We're entering the student Mars rover contest and need a Mars-analogue rover with a six-axis arm. We'll build just one. The rules cap it at 50 kg. Its operators sit in a tent and see only what its cameras send, so one camera must look out from at least 0.9 m up. People will grab whatever holds it, so allow for a 50 N push there. The rover has to do 0.8 m/s, climb and stop on 20° slopes, and keep every wheel on the ground when one of them stands on a 200 mm rock. Rocks of that height should also pass between the wheels. It needs to turn round with its wheels inside a 3 m circle, and to go through an 850 mm door with its wheels straight.

The arm must lift 5 kg at full stretch, reach at least 1 m from its shoulder, and open its grip to 100 mm. It will work on those 20° slopes too. Expect desert dust, strong sun and the odd shower. We already own chargers for 25.6 V packs, so use that voltage, and give us an hour of running. Anyone standing next to it must be able to hit one button and have it stop, stay where it is on a slope, and not drop the arm.

Money matters, but this isn't the cheapest rover in the field: spend where it wins points and save elsewhere. We have the university workshop (saws, lathes, mills, welding, printers, a composites bench), and sponsors who cut, bend, cast, mould, machine, anodise and make circuit boards. Catalogue parts are fine. Students will repair it in a car park, so keep that in mind.

---

**What 50 kg has to carry**

I size everything for 50 kg plus the 5 kg load. On a 20° slope the weight pulls back with 55 × 9.81 × sin 20° = 185 N. With wheels of 118 mm radius that is 22 N m for all of them together. The arm is the harder case. At full stretch its load hangs 1.56 m ahead of the middle of the rover. With the arm's own weight, less the battery and electronics that I put at the tail, about 120 N m tries to pitch the frame forward. The suspension must carry that without sagging.

Six wheels climb better than four. But a driven wheel with its upright weighs about 3.3 kg, and two more would take my estimate from 49.8 kg to about 56.4 kg. So there are four.

**Keeping four wheels down**

A rigid frame would lift a wheel on the first rock, and springs would sag whenever the arm reached out. I use two rockers, one a side, which pivot on the frame and are tied so that one rises as the other falls. A geared differential would need a shaft right across the frame. A bar on an upright post does the same with two links. They act 112 mm above the pivots, so each carries 120 / (2 × 0.112) = 540 N. The rockers swing ±20°. One wheel on a 200 mm rock asks about 5° of each over the 1190 mm wheelbase.

With the arm out, a front wheel carries about 190 N. At the front leg's first lightening hole, that load less the wheel's own weight, and 95 N of sideways scrub, add up to about 340 MPa. That is too near the 355 MPa of structural steel once the rover bounces, so the holed legs are 42CrMo4 box tube, 25.4 × 12.7 × 1.6, preheated for welding. It must be ordered quenched and tempered, for a yield of about 900 MPa. The frame is S355 tube of 15.9 mm, sawn and notched. It needs no heat treatment after welding, as aluminium would. Walls are 1.2 mm, with 2.1 under the bar's post and 0.9 where little happens.

Skid steering loses on this shape: scrub acts on a lever of 595 mm and traction on only 322. I steer the front wheels by ±92°. At 75° the rover turns about the middle of its rear axle, so the rear wheels can hang on plain plates with no steering motors. A worm gear motor holds each steering angle without a brake.

Each wheel has a 130 W flat brushless motor with a 53 to 1 gearhead: 11.5 N m at 80 rpm, where the slope asks 5.5. Two bearings in a turned sleeve carry the wheel, so the gearhead carries only torque. A wheel is two turned rims joined by twelve welded bars, with a laser-cut spoke disc. All four run on bare angle bars: a rubber tread on flat ones would add about 400 g a wheel.

**An arm with little play at its tips**

Shoulder to elbow is 460 mm, elbow to wrist 460, wrist to fingertips 220. At full stretch the load asks 5 × 9.81 × 1.14 = 56 N m of the shoulder and the arm's own weight about 37, so 93. A planetary gearbox could give that, but half a degree of play would be 10 mm at the fingertips. I buy a strain wave set of 100 to 1 and drive it through a 2 to 1 belt. It is rated here at 105 N m.

The elbow needs about 43 N m. One 36 mm gear motor through its 18 to 60 tooth belt gives 33, and forearm roll would need another motor anyway. So two motors drive a bevel differential: turning together they pitch the forearm with 65 N m, and opposed they roll it. They sit near the shoulder, where their weight costs little. The wrist repeats this with 28 mm motors: 18 N m against about 12.

The links are pairs of laser-cut truss plates with turned spacers: light, open for the motors, and cheap to replace. The forearm's plates are 7075, because roll bends them against each other, and four 6 mm pins a side fix them to the root block. The gripper's left- and right-hand screw has a lead of 2 mm and locks itself.

The base turns on a crossed roller ring, 55 × 120, with a 25 N m gear motor below. The motor's shaft carries only torque.

**One button to hold everything**

The battery is 25.6 V, 15 Ah, 384 Wh. The stop button has two contacts. One drops the main contactor, which also closes the arm's power-off brakes. The other cuts the wheel brakes' supply and shorts the wheel motors. Each wheel brake holds 0.3 × 53 = 16 N m, so four hold 64 against 22. Above 30 V a chopper burns what the wheels feed back downhill: 30² / 6.8 = 132 W.

The electronics sit in a bent aluminium tub on rubber mounts, with flanged end walls and a gasket under the lid. Driver boards in the base and both arm links keep the cables short: the bus and a camera's lead run up the arm instead of a bundle. Leads run outside with slack loops at the joints, where students can see and change them.

For one rover, nothing deserves tooling. Flat pieces are laser-cut, then drilled or tapped where needed; round ones are turned; small boxes and hoods are printed in ASA, which stands sun.

**Putting it together**

The two side trusses are welded first, then joined by the cross tubes. Rockers and bar follow, and the rod ends level the frame. Each corner is built on the bench and clamped to its leg with M4 screws, so a damaged one comes off whole. The body, arm base and arm go on last. The shoulder belt can be changed by taking off one bridge, unscrewing the motor's cup and drawing it back.

**Against the brief**

- Mass, 50 kg: missed on paper, to be weighed. A piece-by-piece estimate comes to 49.1 kg, and 0.7 kg of cables make it 49.8. This is the biggest risk. Rubber treads on the front wheels would make it 50.6, so these run on bare bars too, which may cost grip. About 1.8 kg must still come off: 1 for the changes below and 1, or 2%, for the estimate's own error, less the 0.2 in hand. Where to save it has to be worked out.
- Speed: met, 0.99 m/s at rated speed.
- Climbing and holding on 20°: met on torque. Grip, and the chopper on a long descent, are to be tested.
- Wheels on the ground with one on a 200 mm rock: met.
- 200 mm rocks between the wheels: missed. Between the hub drives the structure clears 250 mm, but the cable loops beside the front wheels hang to about 115 mm, and the rear ones to about 180 close to their wheels. They could snag. All must be tied up along the uprights, their slack above 200 mm, and tried at ±92° of steering. Only their ends may drop to the motors' sockets, at 184 mm, tight against the uprights.
- Turning: met, 2.6 m over the wheels.
- Door: met, 771 mm wide.
- Camera height: met, 0.99 m. The 50 N push gives 33 N m at the mast's foot, about 220 MPa even if one cross tube took it all, and S355 yields at 355: met.
- 5 kg at full stretch: met on level ground at shoulder, elbow and wrist.
- Arm on 20° slopes: missed at full stretch. Yaw needs 93 × sin 20° = 32 N m and is rated at 25, which is enough to about 16°. Its brake holds 0.06 × 1000 = 60 N m, and drawing the arm in first avoids the problem. The yaw motor must become a braked one rated at about 40 N m, a quarter over the need because the arm's weight is estimated; it will probably be heavier. Reaching out sideways downhill also brings the rover near tipping; how near is to be tested, with the rover roped from uphill. From that test the computer gets a limit on downhill reach for each slope it measures, well short of tipping; until it has one, the arm isn't stretched out on a slope. The limit costs reach there, unless the rover turns to face downhill, where its wheels stand 585 mm out from its middle instead of 322.
- Reach and grip: met, 1.14 m and 111 mm.
- An hour's running: to be tested; the pack allows 384 W on average.
- Stop button: met by design for the wheels, to be tested with them raised. For the arm it isn't shown, as the shoulder, elbow and wrist brakes have no stated torque yet. At its motor the shoulder's must hold 93 / (100 × 2 × 15) = 0.031 N m, each elbow one 0.012 and each wrist one 0.009; the motors' maker has to confirm that.
- Dust and showers: to be tested. The bevel gears run open and will need cleaning. They need covers against grit and fingers, which must clear every pitch and roll.
- Strong sun: the ASA stands it, but the heat in the closed tub isn't shown. It must be measured with the fan running, against the limits of the battery and computer.
- Cost: not costed. The parts list must be priced before anything is bought.

Two more trade-offs are mine. The elbow gears' 0.12 mm of backlash is about 2.7 mm at the fingertips. Forearm roll has no hard stop; its encoders limit it.

The model that follows doesn't have the weight savings, cable routes, yaw motor and gear covers that are still to be worked out. They hold up its release, and so do the arm brakes' missing torques and the test for the downhill limit.

design.py (build123d, millimetres) builds the pieces and their assembly, and ends with product, the parts list, where each made piece names the folder of its shop programs. Part 1 of 6:

FILE: design.py
"""Four-wheel rocker rover with a bar differential and a six-axis arm. The front is -y, the left side +x."""
import math
from collections import defaultdict, namedtuple
from functools import cache

from build123d import *


# ---- stock and standard sizes
T1, T15, T2, T3, T5, T6, T8, T10, T19 = 0.91, 1.52, 2.28, 3.04, 4.76, 6.35, 7.94, 9.53, 19.05  # sheet and plate gauges
PITCH = {3: 0.5, 4: 0.7, 5: 0.8, 6: 1.0, 8: 1.25, 12: 1.0}
CLEAR = {3: 3.4, 4: 4.5, 5: 5.5, 6: 6.6, 8: 9.0}
KEY = {6: (2, 1.0), 8: (2, 1.0), 10: (3, 1.4), 11: (4, 1.8), 12: (4, 1.8)}  # DIN 6885: width, and depth in the hub
PILOT = 2.4  # hole for a 2.9 thread-forming screw in a print
CLINCH_HOLE = 5.4  # for a clinch nut M4
PIN_HOLE = {3: 3.1, 4: 4.1, 6: 6.1}  # H12, for the ISO 8752 spring pins that carry the arm's torques
EDGE = 0.4  # lead-in chamfer of turned pieces
RUN = 0.04  # running clearance, taken off the shaft
N7, K5, BUSH_FIT = 0.01, 0.004, 0.04  # interference of a bearing's seat, of its journal, and of a plain bush
H7 = 0.01  # play of a seat in which a bearing's ring slides
BEARINGS = {"608": (8, 22, 7), "696": (6, 15, 5), "6004": (20, 42, 12), "6201": (12, 32, 10), "6705": (25, 32, 4), "6800": (10, 19, 5), "6801": (12, 21, 5), "6803": (17, 26, 5), "6804": (20, 32, 7),
            "6807": (35, 47, 7), "6808": (40, 52, 7), "6901": (12, 24, 6)}
WASHERS = {3: (3.2, 9, 0.8), 4: (4.3, 12, 1.0), 5: (5.3, 15, 1.2), 6: (6.4, 18, 1.6), 8: (8.4, 24, 2.0)}  # ISO 7093
CIRCLIPS = {10: (9.6, 1.8, 3.3, 3, 2.4, 1.5), 15: (14.3, 2.2, 3.6, 3.4, 3.3, 1.7)}  # DIN 471: groove, back, height and width of a lug, gap, plier hole
CIRCLIP_T, CIRCLIP_GROOVE = 1, 1.1

# ---- frame
TUBE_D, TUBE_WALL, LIGHT_WALL, HEAVY_WALL, NOTCH_D, NOTCH_EAR = 15.875, 1.2, 0.9, 2.1, 16, 2.5
TUBE_R = TUBE_D / 2
TOP_Z, LOW_Z, RAIL_X, POST_Y, POST_OVER, TAIL_Y = 480, 345, 230, 75, 11, 552
NOSE_X, NOSE_Y, STRUT_Y, DIAGONAL_Y, BRACE_Z, BRACE_Y = 76, -500, -484, (-258, -140), 460, 410
DECK_TUBE_Y, SPINE_Y, LOW_TUBE_Y = -335, -40, (-45, 130, 460, 538)
TAB_W, TAB_BACK, TAB_HOLE = 26, 10, 21
SPINE_W = 48
FRONT_CAMERA_Z, SIDE_CAMERA_OFF = 340, (18, -20)
MAST_AT, MAST_W, MAST_H, MAST_BOLTS, SLOT_LIP = (230, 508), 25.4, 612, (22, 72), 2.2

# ---- rockers and differential
ROCKER_X, PIVOT_Z, ROCK = 280, 430, 20
LEG_W, LEG_H, LEG_WALL, LEG_START = 12.7, 25.4, 1.6, 17
LEG_HOLE, LEG_HOLE_PITCH = 11, 34
KNEE_Y, TOE_Y, HEEL_Y, REAR_SLOPE = -396, -646, 646, 17
HUB_ARM, HUB_NECK, HUB_LUG, STRIP_L = 72, (19, 26), 10, 60
DROP_Y, DROP_W, DROP_Z, DROP_BOLT, DROP_PINCH = 365, 44, (250, 352), 12, 0.3
PIVOT_D, PIVOT_SPAN, PIVOT_PCD, PIVOT_FLANGE, PIVOT_LIP = 25, 80, 58, 5.2, 36  # a 6004 and a 6804 bearing, 70 apart
STOP_D, STOP_R, STOP_L = 16, 60, 56
BAR_Y, BAR_Z, BAR_GAP, BAR_BOLT = -130, 542, 12.7, 18
BAR_SPACERS = [(62, 14), (112, -11), (162, 9), (212, -6)]
BALL_W, BALL_D, EYE_D, EYE_W, EYE_L, LINK_END = 9, 12.7, 18, 6.75, 36, 22

# ---- wheels and corners
FRONT_Y, REAR_Y, WHEEL_X, AXLE_Z, WHEEL_W = -585, 605, 322, 118, 127
RIM_D, RIM_WALL, RIM_OUTER_W, RIM_INNER_W = 210, 4, 30, 24
SPOKES, SPOKE_W, SPOKE_Z, SPOKE_PCD, SPIGOT_D = 6, 10, 52, 32, 22
GROUSERS, GROUSER, GROUSER_OFF = 12, (19.05, 12.7, 3.175), 8.4
UPRIGHT_Z, UPRIGHT_T, NECK_T, BOSS_D, POCKET_D, POCKET_DEEP, UPRIGHT_TOP = -84, 36, 15, 100, 86, 30, 122
NECK_POCKET, NECK_DEEP, LEAD_SLOT = ((28, 44), 5, (0, 78)), 9, 12
RELIEF_WALL, RELIEF_W, RELIEF_ARC, RELIEF_AT = 2.5, 16, 96, (210, 330)  # the motor pocket's wall is thinned between the cover's screws, away from the neck
NECK_W, NECK_SCREWS, COVER_PCD, SLEEVE_PCD = (44, 60), (-20, 0, 20), 93, 72
GEARHEAD_Z, WHEEL_BEARING_Z, HUB_FLANGE_Z, SLEEVE_NOSE, WHEEL_PLUG = 10, (14, 32), 44, 53, (66, -90)  # inside the wheel
HUB_FLANGE_D, RETAINER_PCD, GEARHEAD_GRIP = 40, 47, 5  # the retainer's screws pass outside the hub's flange, and the motor's are sunk under the retainer
CLAMP_W, CLAMP_PITCH, CLAMP_TOP, CLAMP_GAP = 30, 21.6, 7.5, 0.8
CLAMP_X = ROCKER_X - WHEEL_X
FRONT_CLAMPS, REAR_CLAMPS = (-49, 94), (-30, 30)
HUB_FLANGE = 1.5  # lifts a turning plate off a bearing's outer ring
WORM_BOX, WORM_END, WORM_L, WORM_HOLES = (40, 58, 33), 18, 104, [(x, y) for x in (-15, 15) for y in (-13, 35)]  # under the hood
HOOD, HOOD_FRONT, HOOD_WALL, HOOD_SCREWS = (56, 117, 53), -28, 2.5, [(-19, -34), (19, -34), (0, 95)]
Shell = namedtuple("Shell", "name size ways flange holes thread ring cut_out")  # MIL-DTL-38999 series III
HOOD_SHELL, BODY_SHELL = Shell("Hood", 9, 6, 23.8, 18.3, 15.9, 21.8, 13.1), Shell("Body", 15, 19, 31, 24.6, 25.4, 32.5, 23)
SOCKET_Z, SOCKET_FLANGE, SOCKET_BACK, SOCKET_NOSE, SOCKET_THREAD, SOCKET_L, NUT_PLATE_T = 35, 2.5, 6, 20, 12, 46, 3
Slew = namedtuple("Slew", "bore od width race count inner_pcd thread outer_pcd sink")
STEER, STEER_PIN, STEER_PIN_R = 92, (5, 20), 45  # a dowel in the turning plate meets one of two in the mount
STEER_RING = Slew(20, 70, 12, 41.5, 6, 28, 3, 57, 3.3)
YAW_RING = Slew(55, 120, 15, 85, 8, 65, 5, 105, 5.4)
TOP_PLATE_Z = AXLE_Z + UPRIGHT_TOP
FRONT_MOUNT_Z = TOP_PLATE_Z + T8 + HUB_FLANGE + STEER_RING.width + T1
REAR_MOUNT_Z = TOP_PLATE_Z + T8 + T6
FRONT_ARM_Z, REAR_ARM_Z = FRONT_MOUNT_Z + T8 + LEG_H / 2, REAR_MOUNT_Z + T8 + LEG_H / 2
FRONT_SLOPE = math.degrees(math.atan2(PIVOT_Z - FRONT_ARM_Z, -KNEE_Y))
FRONT_LEG_L = math.hypot(PIVOT_Z - FRONT_ARM_Z, KNEE_Y)

# ---- gear motors: gearhead, can and end cap (diameter, length), boss, face screws, shaft, its key (from, to), grams, thread in the shaft's end
Motor = namedtuple("Motor", "head can cap boss pcd thread shaft key grams end_thread", defaults=[0])
# The wheel motor's brake lies in the last 14 of its gearhead, on the input; the arm motors' lie with their encoders in the caps
WHEEL_MOTOR = Motor((52, 65), (80, 22), (60, 4), (27, 3), 42, 4, (12, 34.2), (18, 32), 1300, 5)  # its shaft stands 0.2 proud of the hub, so the end screw loads no bearing
YAW_MOTOR = Motor((48, 44), (47, 33), (46, 22), (30, 3), 40, 5, (12, 31), (16, 30), 880)
SHOULDER_MOTOR = Motor((40, 42), (40, 72), (40, 40), (22, 2), 32, 3, (8, 21), (8, 20), 950)
ELBOW_MOTOR = Motor((36, 46), (35, 54), (38, 28), (20, 2), 28, 3, (10, 43.5), (15, 33), 570, 4)
WRIST_MOTOR = Motor((28, 34), (27, 40), (38, 34), (14, 2), 21, 3, (6, 35.4), (11, 26), 300, 3)
GRIP_MOTOR = Motor((24, 28), (23, 40), (24, 14), (10, 2), 17, 3, (6, 22), None, 130)

# ---- electronics body
BODY_W, BODY_Y, BODY_H, BODY_LIP, BEND_R = 432, (108, 490), 148, 22, 1.6
MOUNT_X, MOUNT_D, MOUNT_H = 104, 20, 20
BODY_Z = LOW_Z - TUBE_R + MOUNT_H
MOUNT_Y = (LOW_TUBE_Y[1] + TAB_HOLE, LOW_TUBE_Y[2] - TAB_HOLE)
PANEL_W, PANEL_FLANGE, PANEL_SCREWS, PANEL_SCREW_IN, PANEL_SCREW_X = BODY_W - 2 * T15, 20, (25, 125), 12, 70
END_SCREWS = [(x * PANEL_SCREW_X, y) for x in (-1, 1) for y in (BODY_Y[0] + PANEL_SCREW_IN, BODY_Y[1] - PANEL_SCREW_IN)]
LID_OVER, LID_RELIEF, LIP_SCREWS = 5, 17, [(x * (BODY_W / 2 - 13), y) for x in (-1, 1) for y in (150, sum(BODY_Y) / 2, 448)]
GASKET, GASKET_SQUEEZE = (17, 3), 1
SOCKETS_X, SOCKETS_Z = (-117, -70, -23, 24, 71), 30
FAN_AT, FAN_HOLES, FAN_D = (276, 74), 71.5, 76
VENT_AT, VENT, VENT_HOLES = (430, 108), (76, 62), (64, 50)
STOP_AT, CHARGE_AT, LEAD_OUT_AT, GLANDS_X, GLAND_D, BOND_AT = (-120, 105), (-120, 55), (170, 105), (125, 160, -160), 20, (385, 45)
AERIAL_AT, WHIP_AT, GPS_AT = (51, 460), (78, 460), (-4, 452)
BATTERY, BATTERY_AT, BATTERY_PLUG, BATTERY_PLUG_AT, STRAP_W, STRAP_FOOT = (180, 150, 96), (0, 393), (36, 18, 16), (50, -58), 40, 22
BATTERY_PAD, PAD_SQUEEZE, CHOCK, CHOCK_SCREW = (30, 38, 6), 2, (30, 15), 8
Unit = namedtuple("Unit", "size at holes grams")
COMPUTER = Unit((96, 110, 50), [(-164, 360)], (0, 40), 600)
RADIO = Unit((80, 110, 32), [(160, 360)], (0, 40), 350)
CONTROLLER = Unit((83, 120, 28), [(-164, 232), (160, 232)], (0, 45), 320)
CONTACTOR = Unit((44, 44, 58), [(-40, 285)], (15, 0), 250)
MAIN_FUSE = Unit((70, 26, 28), [(45, 287)], (26, 0), 70)
BRAKE_RELAY = Unit((30, 50, 36), [(-99, 275), (99, 275)], (0, 18), 50)
CHOPPER = Unit((76, 36, 22), [(-165, 150)], (28, 0), 110)
CHARGE_DIODE = Unit((30, 20, 16), [(-150, 445)], (8, 0), 15)
DRIVER, DRIVER_HOLES, POWER, POWER_HOLES, BOARD_T, STANDOFF = (76, 50), (68, 42), (110, 80), (100, 70), 1.6, 8
POWER_AT, DRIVER_AT, PLUG_H = (-45, 205), (62, 205), 10
MOTOR_PLUGS, BUS_PLUGS, SENSOR_PLUGS = [(-19, -17), (0, -17), (19, -17)], [(-30, 4), (30, 4)], [(10, 20.5), (22, 20.5)]  # Micro-Fit 3.0, and XH
POWER_PLUGS = {"in": (0, 29), "right wheels": (-40, -20), "arm": (-20, -20), "steering": (0, -20), "left wheels": (20, -20), "computer": (40, -8), "radio": (40, -17), "fan": (40, -26), "chopper": (41, 21)}  # XT60, XT30 and XH

LEAD_D, LEAD_SLEEVE, TIE, TIE_HEAD = 3, (6, 32), (1, 4.8), (5, 7.6)  # a camera's lead, the sleeve over its splice, and the cable ties
MAST_TIE_Z, ARM_TIE_X = 496, 422
BLUE_D, LINE_PLUG, TAPES = 7, 34, {"Front leg": (135, 183), "Front arm": (46, 46), "Rear leg": (179, 179)}  # tapes along the left and the right tubes
FRAME_TAPES = {"Diagonal": 72, "Nose strut": 335}  # on the left side only

# ---- arm base and shoulder
ARM_Y, SHOULDER_Z = -420, 564
DECK_Z, DECK_Y, DECK_HALF = TOP_Z - TUBE_R, (-490, -345), (66, 118)
DECK_BOLTS = [(x * 46, NOSE_Y + TAB_HOLE) for x in (-1, 1)] + [(x * 80, DECK_TUBE_Y - TAB_HOLE) for x in (-1, 1)]
TURRET_Z = DECK_Z + T8 + T1 + YAW_RING.width + HUB_FLANGE
TURRET_HALF, TURRET_Y, CHEEK_SCREWS, CHEEK_PINS, CHEEK_R, CHEEK_LOBE = 60, (-64, 52), (-4, 8, 20, 32), (-16, 44), 54, 35
YAW_HUB_PCD, YAW_HUB_REACH = 42, 9
TURRET_NOSE, YAW_PIN, YAW_PIN_R = 40, (8, 26), 70  # the stop pin hangs from the turret's tail and meets the heads of the deck's front bolts
CHEEK_OUT = TURRET_HALF + T8
BASE_BOX, BASE_BOX_Y, BASE_BOX_Z, BASE_WALL, TAIL_SCREWS = (120, 110, 50), 5, 350.5, 2.4, [(-12, -14), (12, -14)]
GROMMET, GROMMET_DOWN, TONGUE = (7.2, 10, 12.4), 8, 4.5  # bore, groove and flange; its axis below a box's rim; the lid's tongue over it
BASE_BOARD_AT, BASE_BOSS, BASE_LEADS, BASE_LEAD_Z = (-4, 24), 6.2, (30, 0, -15, -30), BASE_BOX[2] - GROMMET_DOWN
BASE_RIBS, BASE_RIB_PITCH, BASE_RIB = 13, 6, (2.4, 1.2, 32)
WAVE_D, WAVE_W, WAVE_PCD, WAVE_CUP, WAVE_DEEP, WAVE_HUB, WAVE_OUT_PCD, WAVE_BOSS = 85, 10, 75, 63.5, 21.8, 5.2, 30, 5.3  # strain wave set, size 25
WAVE_SCREW, WAVE_PIN_PCD, SPIGOT = 6, 34, (20, 10)  # the cup's own screws and pins; hub and stub are centred in the spool
WAVE_Z, WAVE_BEARING_Z, HOUSING_SPIGOT, HOUSING_PCD, HOUSING_FLANGE = 88, 54, 72, 97, 6
WAVE_COVER_Z, WAVE_COVER_T, WAVE_SKIRT, WAVE_BORE, INPUT_D, INPUT_BEARING_Z = WAVE_Z + WAVE_W, 4, 3, 11, 10, (104.2, 127.5)
INPUT_KEY, BRIDGE_PIN, BRIDGE_PIN_AT = 8, (4, 8), 15
BRIDGE_W, BRIDGE_LEG, BRIDGE_FOOT, BRIDGE_UNDER, BRIDGE_TOP, BRIDGE_R, BRIDGE_HOLE = 28.575, (28, 33), 5, 126, 134, 4, 16.5
SHOULDER_MOTOR_Y, CUP_Z, CUP_FLOOR, CUP_PCD, CUP_FLANGE, SHOULDER_PULLEY_Z = 95.5, 104, 4, 56, (66, 5), 111.5
CUP_TRAVEL, CUP_BACK = 2, 6  # the cup's slots tension the belt; unscrewed, it goes back far enough for the belt to pass the flanges
ENCODER_SCREW = 18

# ---- belts and pulleys
Belt = namedtuple("Belt", "pitch width back land tooth flange")
BELT5, BELT3, WIDE_BELT3 = Belt(5, 15, 1.2, 0.57, 2.0, 2.25), Belt(3, 9, 0.9, 0.38, 1.15, 1.5), Belt(3, 15, 0.9, 0.38, 1.15, 1.5)
SHOULDER_TEETH, ELBOW_TEETH, WRIST_TEETH = (20, 40), (18, 60), (20, 60)
Idler = namedtuple("Idler", "d flange thread stud")
ELBOW_IDLER, WRIST_IDLER = Idler(32, 35, 6, 16), Idler(20, 25, 4, 4.5)
IDLER_TEETH = 18  # the idler inside each elbow belt, on the strand that holds the forearm up
IDLER_TRAVEL, MOTOR_TRAVEL = 4, 1.5  # each way: an idler in a slot tensions each elbow belt, and the motor in its slots each wrist belt

# ---- upper arm: x along the truss from the shoulder, y forward
ARM_LEAN, ARM_HALF, ELBOW_AT = 19, 44, (455, 69)
CHORDS, BAY, FIRST_NODE, CHORD_HALF, TRUSS_WEB = (38.5, -15.5), 72, 160, 4.5, 4
ELBOW_MOTOR_AT = {1: (90, -8), -1: (84, 40)}
ELBOW_IDLERS = {1: [(461, 1), (377, 27)], -1: [(461, 1), (377, 29)]}
ARM_SPACERS = [(46, 40), (54, -27), (304, CHORDS[0]), (358, CHORDS[0]), (268, CHORDS[1]), (340, CHORDS[1])]
BRACE_AT, BRACE_L, BRACE_T, BRACE_SCREW, BRACE_LUG = 196, 80, 9, 34, (5, 10, 8)
Guard = namedtuple("Guard", "piece leg half roof height bearing thread screws")  # carries the outer end of a motor's shaft
ELBOW_GUARD = Guard("Pulley guard", (-28, -18), 13, 16.5, 37.5, "6800", 4, [(-23, -8), (-23, 8)])
WRIST_GUARD = Guard("Wrist guard", (-36, -19), 6, 11.5, 31, "696", 3, [(-32, 0), (-23, 0)])
GUARD_T, GUARD_SEAT, GUARD_SINK = 7, 5.5, 3.5
SPOOL_D, SPOOL_FLANGE = 22, 10

# ---- bevel differentials of elbow and wrist
Diff = namedtuple("Diff", "name module teeth face front back hub pcd thread axle bush collar flat washer bearing pulley_z head tip_bearing tip_z tip_thread belt pulley_teeth pin_grip")
ELBOW = Diff("Elbow", 2, 30, 11, 23, 42, 38, 27, 4, 15, 15, 19.5, 13.5, 22, "6807", 58.5, (34, -18, 20), "6201", 76, 6, BELT5, ELBOW_TEETH[1], 7)
WRIST = Diff("Wrist", 1.5, 28, 7.5, 16.3, 27, 27, 19, 3, 10, 10, 13.4, 9.5, 15, "6705", 37, (24, -16, 13.5), "608", 56, 4, WIDE_BELT3, WRIST_TEETH[1], 5)
END_PLAY, THRUST_T, AXLE_SINK = 0.05, 1.5, 4.5  # collars centre the spider; washers and circlips, sunk in the pulleys, tie the side gears against their thrust
BACKLASH, BUSH_BORE = 0.12, 0.07  # of a pair of mitre gears; a thrust bush is bored over its axle by this, and closes by 0.04 as it is pressed in
RING_WALL, READ_HEAD, READ_GAP, READ_SCREW = 3, (8, 22, 3.8), 0.4, 8  # an absolute ring encoder behind each pulley

# ---- forearm and hand: x along the link, y up
WRIST_POSE, AXLE_OUT = 3, {"Elbow": 0, "Wrist": 14}
FOREARM_DROP, FOREARM_L, FORE_HALF, FORE_CHORD, FORE_BAY, FORE_NODE = 8, 460, 28, 20, 56, 190
WRIST_MOTOR_AT, WRIST_IDLER_AT = (140.4, -23), (355, 6)
ROOT_H, ROOT_END, ROOT_ROWS, ROOT_PIN = 40, 86, (-13, 13), (6, 14)
ROOT_SCREWS, ROOT_PINS = ([(a, h) for a in along for h in ROOT_ROWS] for along in ((61, 70), (51, 80)))  # the pins carry each plate's bending into the block
FORE_HOLES, TRAY_AT = (218, 274, 330, 400), 302
TRAY, TRAY_FLOOR, TRAY_BOARD_Z, TRAY_SCREW_Z, TRAY_LEAD = (97, 2 * FORE_HALF, 38), 1.6, 10, 4, 9  # the box round the elbow's and the wrist's driver board
FORE_SPACERS = [(218, 1), (218, -1), (274, 1), (400, 1), (400, -1)]
FLANGE_D, FLANGE_Z, FLANGE_SCREWS, LEAD_HOLE = 62, (57.2, 63), [(x, y) for x in (-20, 20) for y in (-10, 10)], (0, 16)
SLIP_D, SLIP_Z, SLIP_SCREW = 47, (31, 51, 57), 46
STALK_W, STALK_X, STALK_FOOT, STALK_SCREWS = 36, (35, 41), 23.5, (-10, 9)
CAMERA_AT, CAMERA_TILT, CAMERA_SEAT = (47, 114), 30, 6  # it looks down at the fingers
WEBCAM, WEBCAM_HOLES = (24, 94, 29), (8, 21)
GRIP_HALF, GRIP_H, SCREW_X, ROD_Y, ROD_D, LEAD, BACK_SCREW = 66, 36, 86, 13.5, 8, 2, 11
GRIP_TEETH, GEAR_W, GEAR_HUB, GEAR_Z = 33, 6, (16, 7), GRIP_HALF + 10
JAW_W, JAW_GUIDE, JAW_LUG, JAW_H, JAW_POSE, JAW_SHUT = 10, 36, (99.5, 132), 24, 14, 0.5
NUT_D, NUT_FLANGE, NUT_SEAT, NUT_PCD, FRONT_ROD_X = 10.2, (22, 3.5), 4.5, 16, 104  # flanged nuts, and a third rod that keeps the jaws from swinging
JAW_BUSH, FINGER_HOLE = (10, 10), 3.2
LUG_SCREWS, FINGER_BLOCKS, FINGER_BLOCK, BLOCK_SCREW, PAD_T = (113, 128), (146, 210), (20, T8), 5.5, 1.5
MARKER, MARKER_AT = (16, 11, 8), (146, 17)

UP, DOWN, LEFT, RIGHT, REAR, FRONT = (0, 0, 1), (0, 0, -1), (1, 0, 0), (-1, 0, 0), (0, 1, 0), (0, -1, 0)
STAND, HANG, CORNER = (Align.CENTER, Align.CENTER, Align.MIN), (Align.CENTER, Align.CENTER, Align.MAX), (Align.MIN,) * 3
FLIP = Rot(180, 0, 0)


# ======== sketches and features ========
def on(at, way=UP, x=None):
    """A place on a face: z points out of the material."""
    return Location(Plane(origin=at, x_dir=x, z_dir=way))


def spots(points, z=0, way=UP):
    return [on((x, y, z), way) for x, y in points]


def polar(r, angle, at=(0, 0)):
    return at[0] + r * math.cos(math.radians(angle)), at[1] + r * math.sin(math.radians(angle))


def bolts(count, pcd, z=0, way=UP, start=0, at=(0, 0)):
    return spots([polar(pcd / 2, start + 360 * k / count, at) for k in range(count)], z, way)


def between_bolts(count, pcd, z=0, way=UP):
    """Places for half as many pins, midway between the screws of a circle of eight, or of four that start at 45 degrees."""
    return bolts(count // 2, pcd, z, way, 22.5 * (count == 8))


def corners(size, at=(0, 0)):
    return [(at[0] + i * size[0] / 2, at[1] + j * size[1] / 2) for i in (-1, 1) for j in (-1, 1)]


def block(x, y, z, mode=Mode.ADD):
    with Locations((min(x), min(y), min(z))):
        Box(abs(x[1] - x[0]), abs(y[1] - y[0]), abs(z[1] - z[0]), align=CORNER, mode=mode)


def boss(places, d, height):
    with Locations(*places):
        Cylinder(d / 2, height, align=STAND)


def holes(places, d, depth):
    with Locations(*places):
        Cylinder(d / 2, depth, align=HANG, mode=Mode.SUBTRACT)


def drilled(places, d, depth):
    """Blind holes that end in the drill's point."""
    shape = half_section([(0, 0), (0, -depth - d / 2 / math.tan(math.radians(59))), (d / 2, -depth), (d / 2, 0)], 0)
    with Locations(*places):
        add(Solid.revolve(shape, 360, Axis.Z), mode=Mode.SUBTRACT)


def blind_taps(places, d, depth):
    """The core hole goes two pitches deeper than the thread."""
    drilled(places, d - PITCH[d], depth + 2 * PITCH[d])
    holes(places, d, depth)


def sunk_holes(places, d, depth):
    """Clearance holes for ISO 10642 screws."""
    holes(places, CLEAR[d], depth)
    with Locations(*places):
        Cone(CLEAR[d] / 2, 1.12 * d, 1.12 * d - CLEAR[d] / 2, align=HANG, mode=Mode.SUBTRACT)


def keyway(d, z0, z1, side=1):
    block((0, side * (d / 2 + KEY[d][1])), (-KEY[d][0] / 2, KEY[d][0] / 2), (z0, z1), Mode.SUBTRACT)


def half_section(points, edge=EDGE):
    """The (radius, z) outline of a round piece, anticlockwise, with its outer corners chamfered."""
    out = []
    for before, p, after in zip(points[-1:] + points, points, points[1:] + points[:1]):
        a, b = Vector(before) - Vector(p), Vector(after) - Vector(p)
        cut = min(edge, a.length / 3, b.length / 3)
        square = cut and p[0] > 0 and abs(a.dot(b)) < 1e-6 and b.cross(a).Z > 0
        out += [Vector(p) + a.normalized() * cut, Vector(p) + b.normalized() * cut] if square else [Vector(p)]
    return Face(Wire.make_polygon([(p.X, 0, p.Y) for p in out]))


def stepped(outside, inside=(), edge=EDGE):
    """A half section from (diameter, from z, to z) steps, outside and inside, each from the bottom up."""
    wall = lambda steps: [(d / 2, z) for d, *span in steps for z in span]
    return half_section(wall(outside) + wall(inside or [(0, outside[0][1], outside[-1][2])])[::-1], edge)


def rounded_wire(points, r=0):
    """A polygon with rounded corners; a third number in a point is its own radius."""
    arcs = []
    for before, p, after in zip(points[-1:] + points, points, points[1:] + points[:1]):
        at, radius = Vector(p[:2]), p[2] if len(p) > 2 else r
        a, b = (Vector(before[:2]) - at).normalized(), (Vector(after[:2]) - at).normalized()
        half = math.acos(a.dot(b)) / 2
        arcs.append((at + a * radius / math.tan(half), at + (a + b).normalized() * radius * (1 / math.sin(half) - 1), at + b * radius / math.tan(half)))
    edges = []
    for arc, after in zip(arcs, arcs[1:] + arcs[:1]):
        edges += [Edge.make_three_point_arc(*arc)] if (arc[0] - arc[2]).length > 1e-6 else []
        edges += [Edge.make_line(arc[2], after[0])] if (arc[2] - after[0]).length > 1e-6 else []
    return Wire(edges)


def rounded(points, r=0):
    return Face(rounded_wire(points, r))


def window(a, b, c, web, r=2.5):
    """The opening of one truss triangle between its nodes."""
    a, b, c = Vector(a), Vector(b), Vector(c)
    sides = [(b - c).length, (c - a).length, (a - b).length]
    middle = (a * sides[0] + b * sides[1] + c * sides[2]) / sum(sides)
    shrink = 1 - web * sum(sides) / (b - a).cross(c - a).length
    return rounded([tuple(middle + (p - middle) * shrink)[:2] for p in (a, b, c)], r)


def wrapped_wire(circles, grow=0, run=lambda a, b, r0, r1: [a, b]):
    """A band anticlockwise round (x, y, radius) circles; it passes outside those of negative radius."""
    pairs = list(zip(circles, circles[1:] + circles[:1]))
    ways = [math.atan2(b[1] - a[1], b[0] - a[0]) + math.asin((a[2] - b[2]) / math.dist(a[:2], b[:2])) for a, b in pairs]
    touch = lambda c, way: Vector(c[0] + (c[2] + grow) * math.sin(way), c[1] - (c[2] + grow) * math.cos(way))
    edges = []
    for (a, b), way, onward in zip(pairs, ways, ways[1:] + ways[:1]):
        line = run(touch(a, way), touch(b, way), a[2], b[2])
        sweep = (onward - way) % math.tau if b[2] > 0 else -((way - onward) % math.tau)
        edges += [*map(Edge.make_line, line, line[1:]), Edge.make_three_point_arc(*(touch(b, way + sweep * f) for f in (0, 0.5, 1)))]
    return Wire(edges)


def wrapped(circles):
    return Face(wrapped_wire(circles))


def plate(face, thickness, z=0, mode=Mode.ADD):
    extrude(face.moved(Pos(0, 0, z)), thickness, dir=UP, mode=mode)


def slot(at, d, thickness, x=0, y=0, z=0):
    """A hole that is drawn out by x and y each way."""
    plate(wrapped([(at[0] - x, at[1] - y, d / 2), (at[0] + x, at[1] + y, d / 2)]), thickness, z, Mode.SUBTRACT)


def oblong(size, r, at=(0, 0)):
    return rounded([corners(size, at)[k] for k in (0, 2, 3, 1)], r)


def bent(line):
    """The section of a sheet of gauge T15 that is bent square along a middle line."""
    ways = [(Vector(b) - Vector(a)).normalized() for a, b in zip(line, line[1:])]
    normals = [Vector(-w.Y, w.X) for w in ways]
    offsets = [normals[0], *(a + b for a, b in zip(normals, normals[1:])), normals[-1]]
    turns = [0, *(a.cross(b).Z for a, b in zip(ways, ways[1:])), 0]
    side = lambda s: [(*tuple(Vector(p) + n * s * T15 / 2)[:2], abs(t) * (BEND_R + T15 * (t * s < 0))) for p, n, t in zip(line, offsets, turns)]
    return rounded(side(1) + side(-1)[::-1])


def folded(line, length, y=0):
    """The line lies in x and z, and the sheet is drawn along y."""
    extrude(Plane.XZ.offset(-y) * bent(line), length, dir=REAR)


# ======== frame: welded steel tube ========
def between(a, b, y):
    return Vector(a) + (Vector(b) - Vector(a)) * ((y - a[1]) / (b[1] - a[1]))


NOSE, POST_TOP, POST_LOW = (NOSE_X, NOSE_Y, TOP_Z), (RAIL_X, -POST_Y, TOP_Z), (RAIL_X, -POST_Y, LOW_Z)
STRUT_TOP = tuple(between(NOSE, POST_TOP, STRUT_Y))
RAIL_WAY, STRUT_WAY = Vector(POST_TOP) - Vector(NOSE), Vector(POST_LOW) - Vector(STRUT_TOP)
NOSE_MITRE = RAIL_WAY.get_angle(Vector(LEFT)) / 2
mirrored = lambda p, side=-1: Vector(side * Vector(p).X, Vector(p).Y, Vector(p).Z)
Tube = namedtuple("Tube", "start end plane start_cut end_cut wall", defaults=[TUBE_WALL])  # a cut is the direction of the tube that it is notched for, or a mitre in degrees
across = lambda p, *wall: Tube(mirrored(p), p, REAR, mirrored(RAIL_WAY), RAIL_WAY, *wall)
TUBES = {
    "Nose tube": Tube(mirrored(NOSE), NOSE, REAR, NOSE_MITRE, -NOSE_MITRE),
    "Front rail": Tube(NOSE, POST_TOP, RIGHT, NOSE_MITRE, UP),
    "Side rail": Tube(POST_TOP, (RAIL_X, POST_Y, TOP_Z), UP, UP, UP),
    "Bottom rail": Tube(POST_LOW, (RAIL_X, TAIL_Y, LOW_Z), UP, UP, 0),
    "Front post": Tube((RAIL_X, -POST_Y, LOW_Z - POST_OVER), (RAIL_X, -POST_Y, TOP_Z + POST_OVER), REAR, 0, 0),
    "Rear post": Tube((RAIL_X, POST_Y, LOW_Z), (RAIL_X, POST_Y, TOP_Z + POST_OVER), REAR, REAR, 0),
    "Nose strut": Tube(STRUT_TOP, POST_LOW, UP, RAIL_WAY, UP),
    "Diagonal": Tube(between(NOSE, POST_TOP, DIAGONAL_Y[0]), between(STRUT_TOP, POST_LOW, DIAGONAL_Y[1]), UP, RAIL_WAY, STRUT_WAY),
    "Rear brace": Tube((RAIL_X, POST_Y, BRACE_Z), (RAIL_X, BRACE_Y, LOW_Z), UP, UP, REAR, LIGHT_WALL),
    "Deck tube": across(between(NOSE, POST_TOP, DECK_TUBE_Y)),
    "Bar tube": across(between(NOSE, POST_TOP, BAR_Y), HEAVY_WALL),
    "Spine tube": Tube((-RAIL_X, SPINE_Y, TOP_Z), (RAIL_X, SPINE_Y, TOP_Z), REAR, REAR, REAR, HEAVY_WALL),
    "Cross tube": Tube((-RAIL_X, 0, 0), (RAIL_X, 0, 0), REAR, REAR, REAR, LIGHT_WALL),
}


def tube_plane(name, side=1):
    a, b, ref = (mirrored(v, side) for v in TUBES[name][:3])
    way = (b - a).normalized()
    return Plane(origin=a, x_dir=ref - way * ref.dot(way), z_dir=way)


def tube_cuts(name):
    """A tube in its own coordinates: where it is sawn (z, mitre), and its notches (point, direction)."""
    tube, plane = TUBES[name], tube_plane(name)
    ends = [(0, 1, tube.start_cut), ((Vector(tube.end) - Vector(tube.start)).length, -1, tube.end_cut)]
    sawn = [(z, cut) if isinstance(cut, (int, float)) else (z + inward * NOTCH_EAR, 0) for z, inward, cut in ends]
    notches = [(Vector(0, 0, z), plane.to_local_coords(plane.origin + Vector(cut)).normalized()) for z, _, cut in ends if not isinstance(cut, (int, float))]
    return sawn, notches


def mitre(ends):
    """Saws a length that lies along z at two (z, angle) ends."""
    (z0, a0), (z1, a1) = ends
    split(bisect_by=Plane((0, 0, z0), z_dir=(-math.tan(math.radians(a0)), 0, 1)), keep=Keep.TOP)
    split(bisect_by=Plane((0, 0, z1), z_dir=(-math.tan(math.radians(a1)), 0, 1)), keep=Keep.BOTTOM)


def frame_tube(name):
    sawn, notches = tube_cuts(name)
    with BuildPart() as tube:
        with BuildSketch(Plane.XY.offset(-TUBE_D)):
            Circle(TUBE_R)
            Circle(TUBE_R - TUBES[name].wall, mode=Mode.SUBTRACT)
        extrude(amount=sawn[1][0] + 2 * TUBE_D)
        mitre(sawn)
        for at, way in notches:
            holes([on(at + way * 6 * TUBE_D, way)], NOTCH_D, 12 * TUBE_D)
    return tube.part


def make_nose_tube():
    return frame_tube("Nose tube")


def make_front_rail():
    return frame_tube("Front rail")


def make_side_rail():
    return frame_tube("Side rail")


def make_bottom_rail():
    return frame_tube("Bottom rail")


def make_front_post():
    return frame_tube("Front post")


def make_rear_post():
    return frame_tube("Rear post")


def make_nose_strut():
    return frame_tube("Nose strut")


def make_diagonal():
    return frame_tube("Diagonal")


def make_rear_brace():
    return frame_tube("Rear brace")


def make_deck_tube():
    return frame_tube("Deck tube")


def make_bar_tube():
    return frame_tube("Bar tube")


def make_spine_tube():
    return frame_tube("Spine tube")


def make_cross_tube():
    return frame_tube("Cross tube")


def make_tab():
    with BuildPart() as tab:
        end = TAB_HOLE + TAB_W / 2 - 2
        plate(rounded([(-TAB_W / 2, -TAB_BACK, 2), (TAB_W / 2, -TAB_BACK, 2), (TAB_W / 2, end), (-TAB_W / 2, end)], 10), T3)
        holes(spots([(0, TAB_HOLE)], T3), CLEAR[6], T3)
    return tab.part


def make_spine_plate():
    with BuildPart() as spine:
        plate(rounded([(-SPINE_W / 2, BAR_Y - 18), (SPINE_W / 2, BAR_Y - 18), (SPINE_W / 2, SPINE_Y + 12), (-SPINE_W / 2, SPINE_Y + 12)], 6), T6)
        holes(spots([(0, BAR_Y)], T6), 12.2, T6)  # locates the bar's post
    return spine.part


def make_camera_tab():
    low = FRONT_CAMERA_Z - WEBCAM_HOLES[1] - LOW_Z  # behind the camera
    with BuildPart() as tab:
        plate(rounded([(-14, low - 6), (14, low - 6), (14, 7), (-14, 7)], 3), T3)
        holes(spots([(s * WEBCAM_HOLES[0], low) for s in (-1, 1)], T3), CLEAR[3], T3)
    return tab.part


def stop_places():
    """Where the stop pins stand from the pivot, so that the legs meet them after ROCK degrees."""
    lift = math.degrees(math.asin((LEG_H + STOP_D) / 2 / STOP_R)) + ROCK
    return [polar(STOP_R, 180 - lift + FRONT_SLOPE), polar(STOP_R, lift - REAR_SLOPE)]


SIDE_CAMERA = [(y * WEBCAM_HOLES[0], 363 - PIVOT_Z) for y in (-1, 1)]


def make_pivot_plate():
    w, low, top, c = POST_Y - TUBE_R, LOW_Z + TUBE_R - PIVOT_Z, TOP_Z - TUBE_R - PIVOT_Z, 8
    with BuildPart() as web:
        plate(rounded([(-w + c, low), (w - c, low), (w, low + c), (w, top - c), (w - c, top), (-w + c, top), (-w, top - c), (-w, low + c)]), T5)
        holes(spots([(0, 0)], T5), PIVOT_LIP, T5)
        holes(bolts(4, PIVOT_PCD, T5, start=45), 5, T5)
        holes(spots(stop_places(), T5), CLEAR[8], T5)
        holes(spots(SIDE_CAMERA, T5), CLEAR[3], T5)
        for side in (-1, 1):
            plate(rounded([(side * 56, -8), (side * 14, -50), (side * 26, -66), (side * 56, -66)], 5), T5, mode=Mode.SUBTRACT)
    return web.part


def make_mast_plate():
    w, top = MAST_W / 2 + 2, TUBE_R + MAST_BOLTS[1] + 14
    with BuildPart() as lug:
        plate(rounded([(-w, 2, 1), (w, 2, 1), (w, top), (-w, top)], 6), T8)
        holes(spots([(0, 0)], T8), NOTCH_D, T8)
        holes(spots([(0, TUBE_R + h) for h in MAST_BOLTS], T8), CLEAR[6], T8)
    return lug.part


# ======== rockers ========
def make_pivot_housing():
    """The 6004 lies between its shoulder and the pivot plate, and takes the thrust; the 6804's outer ring slides in the far bore."""
    (_, near, w), far, end = BEARINGS["6004"], BEARINGS["6804"][1], PIVOT_SPAN + 1
    with BuildPart() as housing:
        revolve(stepped([(PIVOT_PCD + 11, 0, PIVOT_FLANGE), (near + 6, PIVOT_FLANGE, w + 4), (far + 5, w + 4, end)], [(near - N7, 0, w), (PIVOT_LIP, w, w + 1.5), (far + H7, w + 1.5, end)]), Axis.Z)
        holes(bolts(4, PIVOT_PCD, PIVOT_FLANGE, start=45), CLEAR[5], PIVOT_FLANGE)
    return housing.part


def make_pivot_spacer():
    """Between the inner rings: the end screw clamps them through it, and loads no ball."""
    length = PIVOT_SPAN - BEARINGS["6004"][2] - BEARINGS["6804"][2]
    with BuildPart() as tube:
        revolve(stepped([(23.5, 0, length)], [(20.1, 0, length)], 0.2), Axis.Z)
    return tube.part


def make_pivot_shaft():
    shoulder, end = PIVOT_SPAN - 0.1, PIVOT_SPAN - 0.1 + ROCKER_X - RAIL_X + T5 / 2 + LEG_W / 2 + T2 + 4
    with BuildPart() as shaft:
        revolve(stepped([(20 + K5, 0, shoulder), (PIVOT_D, shoulder, end)]), Axis.Z)
        drilled([Pos(0, 0, end)], 18, 54)
        blind_taps([on((0, 0, 0), DOWN)], 8, 17)
    return shaft.part


def along_leg(slope, side, distance, off=0):
    """A point in the rocker's plane from the pivot: along the front (side -1) or rear leg, and square above it."""
    x, y = polar(off, 90 - slope, polar(distance, -slope))
    return side * x, y


def make_rocker_plate():
    lug, h = BAR_Z - PIVOT_Z, LEG_H / 2 - 2.5
    leg = lambda slope, side: [(*along_leg(slope, side, HUB_ARM, -h), 3), (*along_leg(slope, side, HUB_ARM, h), 3), (*along_leg(slope, side, 34, h), 8), (side * HUB_NECK[0], HUB_NECK[1], 12), (side * HUB_LUG, lug + HUB_LUG, 8)]
    with BuildPart() as cheek:
        plate(rounded([(16, -32, 6), *leg(REAR_SLOPE, 1), *leg(FRONT_SLOPE, -1)[::-1], (-16, -32, 6)]), T2)
        holes(spots([(0, 0)], T2), PIVOT_D + 0.2, T2)
        holes(spots([(0, lug)], T2), 6.3, T2)
        plate(wrapped([(0, 48, 7), (0, 92, 2.5)]), T2, mode=Mode.SUBTRACT)
    return cheek.part


def make_rocker_strip():
    with BuildPart() as strip:
        plate(oblong((STRIP_L, LEG_W), 0), T2)
    return strip.part


DROP_HOLES = [(DROP_Y + s * DROP_BOLT) for s in (-1, 1)]
rear_cos = math.cos(math.radians(REAR_SLOPE))
Leg = namedtuple("Leg", "ends lightening bolts")
LEGS = {
    "Front leg": Leg([(LEG_START, 0), (FRONT_LEG_L, -FRONT_SLOPE / 2)], [100 + LEG_HOLE_PITCH * k for k in range(9)], []),
    "Front arm": Leg([(0, FRONT_SLOPE / 2), (KNEE_Y - TOE_Y, 0)], [], []),
    "Rear leg": Leg([(LEG_START, 0), ((DROP_Y + DROP_W / 2 - 4) / rear_cos, 0)], [100 + LEG_HOLE_PITCH * k for k in range(8)], [y / rear_cos for y in DROP_HOLES]),
    "Rear arm": Leg([(DROP_Y - DROP_W / 2, 0), (HEEL_Y, 0)], [], DROP_HOLES),
}


def leg_tube(name):
    leg = LEGS[name]
    with BuildPart() as tube:
        with BuildSketch(Plane.XY.offset(leg.ends[0][0] - LEG_H)):
            RectangleRounded(LEG_H, LEG_W, LEG_WALL)
            Rectangle(LEG_H - 2 * LEG_WALL, LEG_W - 2 * LEG_WALL, mode=Mode.SUBTRACT)
        extrude(amount=leg.ends[1][0] - leg.ends[0][0] + 2 * LEG_H)
        mitre(leg.ends)
        for d, row in ((LEG_HOLE, leg.lightening), (CLEAR[5], leg.bolts)):
            for z in row:
                holes([on((0, LEG_W / 2, z), REAR)], d, LEG_W)
    return tube.part


def make_front_leg():
    return leg_tube("Front leg")


def make_front_arm():
    return leg_tube("Front arm")


def make_rear_leg():
    return leg_tube("Rear leg")


def make_rear_arm():
    return leg_tube("Rear arm")


def rear_leg_z(y):
    return PIVOT_Z - y * math.tan(math.radians(REAR_SLOPE))


DROP_SCREWS = [(y - DROP_Y, z - DROP_Z[0]) for y in DROP_HOLES for z in (REAR_ARM_Z, rear_leg_z(y))]
DROP_OUTLINE = ((DROP_W, DROP_Z[1] - DROP_Z[0]), 3, (0, (DROP_Z[1] - DROP_Z[0]) / 2))


def make_drop_block():
    with BuildPart() as drop:
        plate(oblong(*DROP_OUTLINE), T19)
        for z, slope in ((REAR_ARM_Z, 0), (rear_leg_z(DROP_Y), -REAR_SLOPE)):
            with Locations(Location((0, z - DROP_Z[0], T19), slope)):
                Box(2 * DROP_W, LEG_H + 0.2, LEG_W - DROP_PINCH, align=HANG, mode=Mode.SUBTRACT)  # the cover bears on the tubes
        holes(spots(DROP_SCREWS, T19), 5, T19)
    return drop.part


def make_drop_cover():
    with BuildPart() as cover:
        plate(oblong(*DROP_OUTLINE), T6)
        holes(spots(DROP_SCREWS, T6), CLEAR[5], T6)
    return cover.part


def make_stop_pin():
    with BuildPart() as pin:
        revolve(stepped([(STOP_D + 4, 0, 10), (STOP_D, 10, STOP_L)], [(8.4, 0, STOP_L)]), Axis.Z)
    return pin.part


# ======== bar differential ========
BAR_HOLES = [(side * x, y) for side in (-1, 1) for x, y in BAR_SPACERS]
SPINE_TOP = TOP_Z + TUBE_R + T6
POST_SHOULDER = BAR_Z - BAR_GAP / 2 - SPINE_TOP


def make_bar_plate():
    with BuildPart() as bar:
        plate(wrapped([(-ROCKER_X, 0, 9), (0, 0, 25), (ROCKER_X, 0, 9), (0, 0, 25)]), T3)
        holes(spots([(0, 0)], T3), 21, T3)
        holes(spots([(-ROCKER_X, 0), (ROCKER_X, 0)], T3), 6.1, T3)
        holes(bolts(2, 2 * BAR_BOLT, T3), CLEAR[4], T3)
        holes(spots(BAR_HOLES, T3), CLEAR[3], T3)
        for side in (-1, 1):
            for x0, x1, r0, r1 in ((36, 50, 7, 7), (78, 98, 8, 7), (126, 149, 7, 6), (175, 200, 5, 4)):
                plate(wrapped([(side * x0, 0, r0), (side * x1, 0, r1)]), T3, mode=Mode.SUBTRACT)
    return bar.part


def make_bar_hub():
    with BuildPart() as hub:
        revolve(stepped([(46, 0, BAR_GAP)], [(24 - N7, 0, BAR_GAP)]), Axis.Z)
        holes(bolts(2, 2 * BAR_BOLT, BAR_GAP), CLEAR[4], BAR_GAP)
    return hub.part


def make_bar_post():
    top = POST_SHOULDER + 2 * BEARINGS["6901"][2] - 0.1
    with BuildPart() as post:
        revolve(stepped([(12, -4, 0), (30, 0, 14), (20, 14, POST_SHOULDER - 6), (16, POST_SHOULDER - 6, POST_SHOULDER), (12 + K5, POST_SHOULDER, top)]), Axis.Z)
        blind_taps([on((0, 0, top))], 6, 13)
    return post.part


def spacer(d, length, thread, depth):
    """Bright bar, faced and tapped from both ends; a short one is tapped right through."""
    with BuildPart() as rod:
        revolve(stepped([(d, 0, length)], edge=0.3), Axis.Z)
        if depth < length:
            blind_taps([on((0, 0, 0), DOWN), on((0, 0, length))], thread, depth)
        else:
            holes([on((0, 0, length))], thread, length)
    return rod.part


def make_bar_spacer():
    return spacer(6.35, BAR_GAP, 3, BAR_GAP)


def make_link():
    return spacer(11.112, -BAR_Y - 2 * LINK_END, 6, 17)


def make_ball_spacer():
    length = (BAR_GAP - BALL_W) / 2
    with BuildPart() as ring:
        revolve(stepped([(9, 0, length)], [(6.1, 0, length)], 0), Axis.Z)
    return ring.part


# ======== wheel module: z is the axle, outward, and y is up ========
def upright_relief(angle):
    r = BOSS_D / 2 - RELIEF_WALL - RELIEF_W / 2
    with BuildSketch(mode=Mode.PRIVATE) as relief:
        SlotArc(Edge.make_three_point_arc(*(polar(r, angle + s * RELIEF_ARC / 2) for s in (-1, 0, 1))), RELIEF_W)
    return relief.face()


def make_upright():
    low, top = NECK_W[0] / 2, NECK_W[1] / 2
    with BuildPart() as upright:
        boss([Location()], BOSS_D, UPRIGHT_T)
        plate(rounded([(-low, 30), (low, 30), (low, 62, 40), (top, UPRIGHT_TOP), (-top, UPRIGHT_TOP), (-low, 62, 40)]), NECK_T)
        fillet(upright.edges().filter_by(Axis.Z).filter_by(lambda e: 40 < e.center().Y < 50), 12)
        holes([on((0, 0, 0), DOWN)], POCKET_D, POCKET_DEEP)
        for angle in RELIEF_AT:
            plate(upright_relief(angle), POCKET_DEEP, mode=Mode.SUBTRACT)
        holes([on((0, 0, UPRIGHT_T))], WHEEL_MOTOR.head[0] + 1, UPRIGHT_T)
        plate(oblong(*NECK_POCKET), NECK_DEEP, mode=Mode.SUBTRACT)
        block((-LEAD_SLOT / 2, LEAD_SLOT / 2), (30, 70), (0, NECK_DEEP), Mode.SUBTRACT)  # way for the motor's socket
        holes(bolts(4, SLEEVE_PCD, UPRIGHT_T, start=45), 4, UPRIGHT_T - POCKET_DEEP)
        blind_taps(bolts(3, COVER_PCD, 0, DOWN, 30), 3, 8)
        blind_taps([on((x, UPRIGHT_TOP, NECK_T / 2), REAR) for x in NECK_SCREWS], 5, 14)
    return upright.part


def make_motor_cover():
    with BuildPart() as cover:
        boss([Location()], BOSS_D, T15)
        holes(bolts(3, COVER_PCD, T15, start=30), CLEAR[3], T15)
    return cover.part

def make_motor_sleeve():
    """The wheel bearings' outer rings stand still under their load, so they slide in; the hub comes with them pressed on."""
    z0, end = UPRIGHT_Z + UPRIGHT_T, WHEEL_BEARING_Z[1] + 7
    with BuildPart() as sleeve:
        revolve(stepped([(81, z0, z0 + 5), (56.5, z0 + 5, GEARHEAD_Z + 4), (SLEEVE_NOSE, GEARHEAD_Z + 4, end)],
                        [(WHEEL_MOTOR.head[0] + 0.6, z0, GEARHEAD_Z), (WHEEL_MOTOR.boss[0] + 0.1, GEARHEAD_Z, WHEEL_BEARING_Z[0]), (32 + H7, WHEEL_BEARING_Z[0], end)]), Axis.Z)
        holes(bolts(4, SLEEVE_PCD, z0 + 5, start=45), CLEAR[4], 5)
        holes(bolts(4, WHEEL_MOTOR.pcd, end, start=45), CLEAR[4], end - GEARHEAD_Z)
        holes(bolts(4, WHEEL_MOTOR.pcd, end, start=45), HEADS[4][0] + 0.5, end - GEARHEAD_Z - GEARHEAD_GRIP)
        blind_taps(bolts(4, RETAINER_PCD, end), 3, 8)
    return sleeve.part


def make_wheel_spacer():
    length = WHEEL_BEARING_Z[1] - WHEEL_BEARING_Z[0] - BEARINGS["6804"][2]
    with BuildPart() as ring:
        revolve(stepped([(31.9, 0, length)], [(28, 0, length)], 0.3), Axis.Z)
    return ring.part


def make_bearing_retainer():
    """Holds the wheel bearings' outer rings in the sleeve."""
    with BuildPart() as ring:
        boss([Location()], SLEEVE_NOSE, T15)
        holes(spots([(0, 0)], T15), 29, T15)
        holes(bolts(4, RETAINER_PCD, T15), CLEAR[3], T15)
    return ring.part


def make_wheel_hub():
    z0, shoulder, end = WHEEL_BEARING_Z[0], WHEEL_BEARING_Z[1] + 7, SPOKE_Z + 7
    with BuildPart() as hub:
        revolve(stepped([(20 + K5, z0, shoulder), (23.5, shoulder, HUB_FLANGE_Z), (HUB_FLANGE_D, HUB_FLANGE_Z, SPOKE_Z), (SPIGOT_D, SPOKE_Z, end)], [(12, z0, HUB_FLANGE_Z), (17, HUB_FLANGE_Z, end)]), Axis.Z)
        keyway(12, z0, HUB_FLANGE_Z)
        holes(bolts(SPOKES, SPOKE_PCD, SPOKE_Z, start=30), 4, SPOKE_Z - HUB_FLANGE_Z)
    return hub.part


def radial(count, r, z, start):
    return [on((*polar(r, a), z), (*polar(1, a), 0)) for a in (start + 360 * k / count for k in range(count))]


def make_spoke_disc():
    r = RIM_D / 2 - RIM_WALL - 0.1
    with BuildPart() as disc:
        with BuildSketch(mode=Mode.PRIVATE) as gaps:
            Circle(r - 7)
            Circle(22, mode=Mode.SUBTRACT)
            with PolarLocations(r / 2, SPOKES, 30):
                Rectangle(r, SPOKE_W, mode=Mode.SUBTRACT)
            fillet(gaps.vertices(), 4)
        boss([Location()], 2 * r, T8)
        extrude(gaps.sketch, T8, dir=UP, mode=Mode.SUBTRACT)
        holes(spots([(0, 0)], T8), SPIGOT_D + 0.2, T8)
        holes(bolts(SPOKES, SPOKE_PCD, T8, start=30), CLEAR[4], T8)
        blind_taps(radial(SPOKES, r, T8 / 2, 30), 4, 9)
    return disc.part


def make_outer_rim():
    z0 = WHEEL_W / 2 - RIM_OUTER_W
    with BuildPart() as rim:
        revolve(stepped([(RIM_D, z0, WHEEL_W / 2)], [(RIM_D - 2 * RIM_WALL, z0, WHEEL_W / 2)], 0.8), Axis.Z)
        holes(radial(SPOKES, RIM_D / 2, SPOKE_Z + T8 / 2, 30), CLEAR[4], RIM_WALL + 1)
    return rim.part


def make_inner_rim():
    with BuildPart() as rim:
        revolve(stepped([(RIM_D, 0, RIM_INNER_W)], [(RIM_D - 2 * RIM_WALL, 0, RIM_INNER_W)], 0.8), Axis.Z)
    return rim.part


GROUSER_L = WHEEL_W - 8


def make_grouser():
    w, h, wall = GROUSER
    with BuildPart() as angle:
        plate(rounded([(0, 0), (w, 0), (w, wall), (wall, wall), (wall, h), (0, h)]), GROUSER_L)
    return angle.part


def make_top_plate():
    half, x0 = NECK_W[1] / 2, UPRIGHT_Z
    with BuildPart() as top:
        plate(rounded([(x0, -half, 1), (half, -half, half - 1), (half, half, half - 1), (x0, half, 1)]), T8)
        holes(spots([(0, 0)], T8), 16.2, T8)
        holes(spots([(x0 + NECK_T / 2, y) for y in NECK_SCREWS], T8), CLEAR[5], T8)
        holes(spots([(-STEER_PIN_R, 0)], T8), STEER_PIN[0], T8)
        sunk_holes(bolts(STEER_RING.count, STEER_RING.inner_pcd, 0, DOWN), 3, T8)
    return top.part


def keyed_hub(ring, shaft, flange, reach, pilot):
    """Carries a gear motor's torque to the plate on a crossed roller ring: a spigot in the ring, a flange, and a pilot in the plate."""
    with BuildPart() as hub:
        revolve(stepped([(ring.bore - RUN, -reach, 0), (flange, 0, HUB_FLANGE), (pilot, HUB_FLANGE, HUB_FLANGE + 6)], [(shaft, -reach, HUB_FLANGE + 6)], 0.3), Axis.Z)
        keyway(shaft, -reach, HUB_FLANGE + 6)
        holes(bolts(ring.count, ring.inner_pcd, HUB_FLANGE), CLEAR[ring.thread], HUB_FLANGE)
    return hub.part


def make_steering_hub():
    return keyed_hub(STEER_RING, 8, 38, 11, 16)


def ring_shim(ring):
    with BuildPart() as shim:
        boss([Location()], ring.od, T1)
        holes(spots([(0, 0)], T1), ring.race + 3, T1)
        holes(bolts(ring.count, ring.outer_pcd, T1), CLEAR[ring.thread], T1)
    return shim.part


def make_steering_shim():
    return ring_shim(STEER_RING)


def clamp_screws(rows):
    return [(CLAMP_X + s * CLAMP_PITCH / 2, y) for y in rows for s in (-1, 1)]


STEER_STOPS = [polar(STEER_PIN_R, 180 + s * (STEER + 2 * math.degrees(math.asin(STEER_PIN[0] / 2 / STEER_PIN_R)))) for s in (-1, 1)]


def make_front_mount():
    x0, x1, y0, y1 = CLAMP_X - CLAMP_W / 2 - 1, STEER_RING.od / 2, FRONT_CLAMPS[0] - 6, HOOD_SCREWS[-1][1] + 7
    with BuildPart() as mount:
        plate(rounded([(x0, y0, 3), (x1, y0, 16), (x1, 30, 20), (HOOD[0] / 2, 45, 20), (HOOD[0] / 2, y1, 6), (x0, y1, 3)]), T8)
        holes(spots([(0, 0)], T8), 13.2, T8)
        plate(oblong((LEG_W + 2, 108), 4, (CLAMP_X - 3, sum(FRONT_CLAMPS) / 2)), T8, mode=Mode.SUBTRACT)  # under the leg
        holes(bolts(STEER_RING.count, STEER_RING.outer_pcd, T8) + spots(HOOD_SCREWS, T8), 3, T8)
        holes(spots(WORM_HOLES + clamp_screws(FRONT_CLAMPS), T8), 4, T8)
        holes(spots(STEER_STOPS, T8), STEER_PIN[0], T8)
    return mount.part


def make_rear_mount():
    x0, y = CLAMP_X - CLAMP_W / 2 - 1, REAR_CLAMPS[1] + 6
    with BuildPart() as mount:
        plate(rounded([(x0, -y, 3), (y, -y, 30), (y, y, 30), (x0, y, 3)]), T8)
        plate(oblong((LEG_W + 2, 44), 4, (CLAMP_X - 3, 0)), T8, mode=Mode.SUBTRACT)  # under the leg
        holes(bolts(STEER_RING.count, STEER_RING.inner_pcd, T8), 3, T8)
        holes(spots(clamp_screws(REAR_CLAMPS), T8), 4, T8)
    return mount.part


def make_rear_spacer():
    """Takes the place of the steering ring at the rear, where the wheels run straight."""
    with BuildPart() as disc:
        boss([Location()], 50, T6)
        holes(spots([(0, 0)], T6), 16.2, T6)
        holes(bolts(STEER_RING.count, STEER_RING.inner_pcd, T6), CLEAR[3], T6)
    return disc.part


def make_leg_clamp():
    w, slot, top = CLAMP_W / 2, LEG_W / 2 + 0.1, LEG_H + CLAMP_TOP
    with BuildPart() as clamp:
        plate(rounded([(-w, CLAMP_GAP), (-slot, CLAMP_GAP), (-slot, LEG_H, 1), (slot, LEG_H, 1), (slot, CLAMP_GAP), (w, CLAMP_GAP), (w, top, 0.6), (-w, top, 0.6)]), T10)
        holes([on((s * CLAMP_PITCH / 2, top, T10 / 2), REAR) for s in (-1, 1)], CLEAR[4], top)
    return clamp.part


HOOD_FACE = on((0, HOOD_FRONT, SOCKET_Z), FRONT, LEFT)
socket_holes = lambda shell: corners((shell.holes, shell.holes))


def make_steering_hood():
    w, l, h = HOOD
    middle = (0, HOOD_FRONT + l / 2)
    with BuildPart() as hood:
        plate(oblong((w, l), 3, middle), h)
        chamfer(hood.edges().group_by(Axis.Z)[-1], 0.8)
        for x, y in HOOD_SCREWS:  # ears
            plate(oblong((11, 20), 4, (x, y - math.copysign(5, y))), 4)
        plate(oblong((w - 2 * HOOD_WALL, l - 2 * HOOD_WALL), 1, middle), h - HOOD_WALL, mode=Mode.SUBTRACT)
        holes(spots(HOOD_SCREWS, 4), CLEAR[3], 4)
        holes([HOOD_FACE], HOOD_SHELL.cut_out, HOOD_WALL)
        holes([HOOD_FACE * p for p in spots(socket_holes(HOOD_SHELL))], CLEAR[3], HOOD_WALL)
    return hood.part


# ======== electronics body ========
BODY_L = BODY_Y[1] - BODY_Y[0]
wall_x, lip_z = (BODY_W - T15) / 2, BODY_H - T15 / 2
TUB_LINE = [(BODY_LIP - BODY_W / 2, lip_z), (-wall_x, lip_z), (-wall_x, T15 / 2), (wall_x, T15 / 2), (wall_x, lip_z), (BODY_W / 2 - BODY_LIP, lip_z)]
panel_x, SETBACK = (PANEL_W - T15) / 2, T15 + BEND_R
PANEL_WEB, PANEL_TOP = (PANEL_W / 2 - SETBACK, T15 + SETBACK, BODY_H - SETBACK), BODY_W / 2 - BODY_LIP - 0.3  # the flat between the bends; the top flange lies between the tub's lips
PANEL_LINE = [(-panel_x, PANEL_FLANGE), (-panel_x, T15 / 2), (panel_x, T15 / 2), (panel_x, PANEL_FLANGE)]
strap_x, strap_z = BATTERY[0] / 2 + 2 + T15 / 2, BATTERY[2] + BATTERY_PAD[2] - PAD_SQUEEZE + T15 / 2
STRAP_LINE = [(-strap_x - STRAP_FOOT, T15 / 2), (-strap_x, T15 / 2), (-strap_x, strap_z), (strap_x, strap_z), (strap_x, T15 / 2), (strap_x + STRAP_FOOT, T15 / 2)]
STRAP_BOLTS = [(BATTERY_AT[0] + s * (strap_x + 14), BATTERY_AT[1]) for s in (-1, 1)]
UNITS = {"Computer": COMPUTER, "Radio": RADIO, "Wheel controller": CONTROLLER, "Contactor": CONTACTOR, "Main fuse": MAIN_FUSE, "Brake relay": BRAKE_RELAY, "Brake chopper": CHOPPER, "Charging diode": CHARGE_DIODE}
unit_holes = lambda unit, at=(0, 0): [(at[0] + s * unit.holes[0], at[1] + s * unit.holes[1]) for s in (-1, 1)]
MOUNTS = [(x * MOUNT_X, y) for x in (-1, 1) for y in MOUNT_Y]
BOARD_POSTS = corners(POWER_HOLES, POWER_AT) + corners(DRIVER_HOLES, DRIVER_AT)
in_tub = Pos(0, -BODY_Y[0], 0)
tub_wall = lambda y, z, side=1: on((side * BODY_W / 2, y, z), (side, 0, 0), REAR)
PANEL_FIXINGS = [tub_wall(y, z, side) for side in (-1, 1) for y in (BODY_Y[0] + PANEL_SCREW_IN, BODY_Y[1] - PANEL_SCREW_IN) for z in PANEL_SCREWS]
PANEL_NUTS = [on((s * (PANEL_W / 2 - T15), z, PANEL_SCREW_IN), (-s, 0, 0)) for s in (-1, 1) for z in PANEL_SCREWS]
PANEL_NUTS += [on((s * PANEL_SCREW_X, z, PANEL_SCREW_IN), way) for s in (-1, 1) for z, way in ((2 * T15, REAR), (BODY_H - T15, FRONT))]
CHOCKS = [(BATTERY_AT[0], BATTERY_AT[1] + s * (BATTERY[1] + CHOCK[1] + 1) / 2) for s in (-1, 1)]
chock_screws = lambda at=(0, 0): [(at[0] + s * CHOCK_SCREW, at[1]) for s in (-1, 1)]
LID_SCREWS, LID_Z = LIP_SCREWS + END_SCREWS, BODY_H + GASKET[1] - GASKET_SQUEEZE
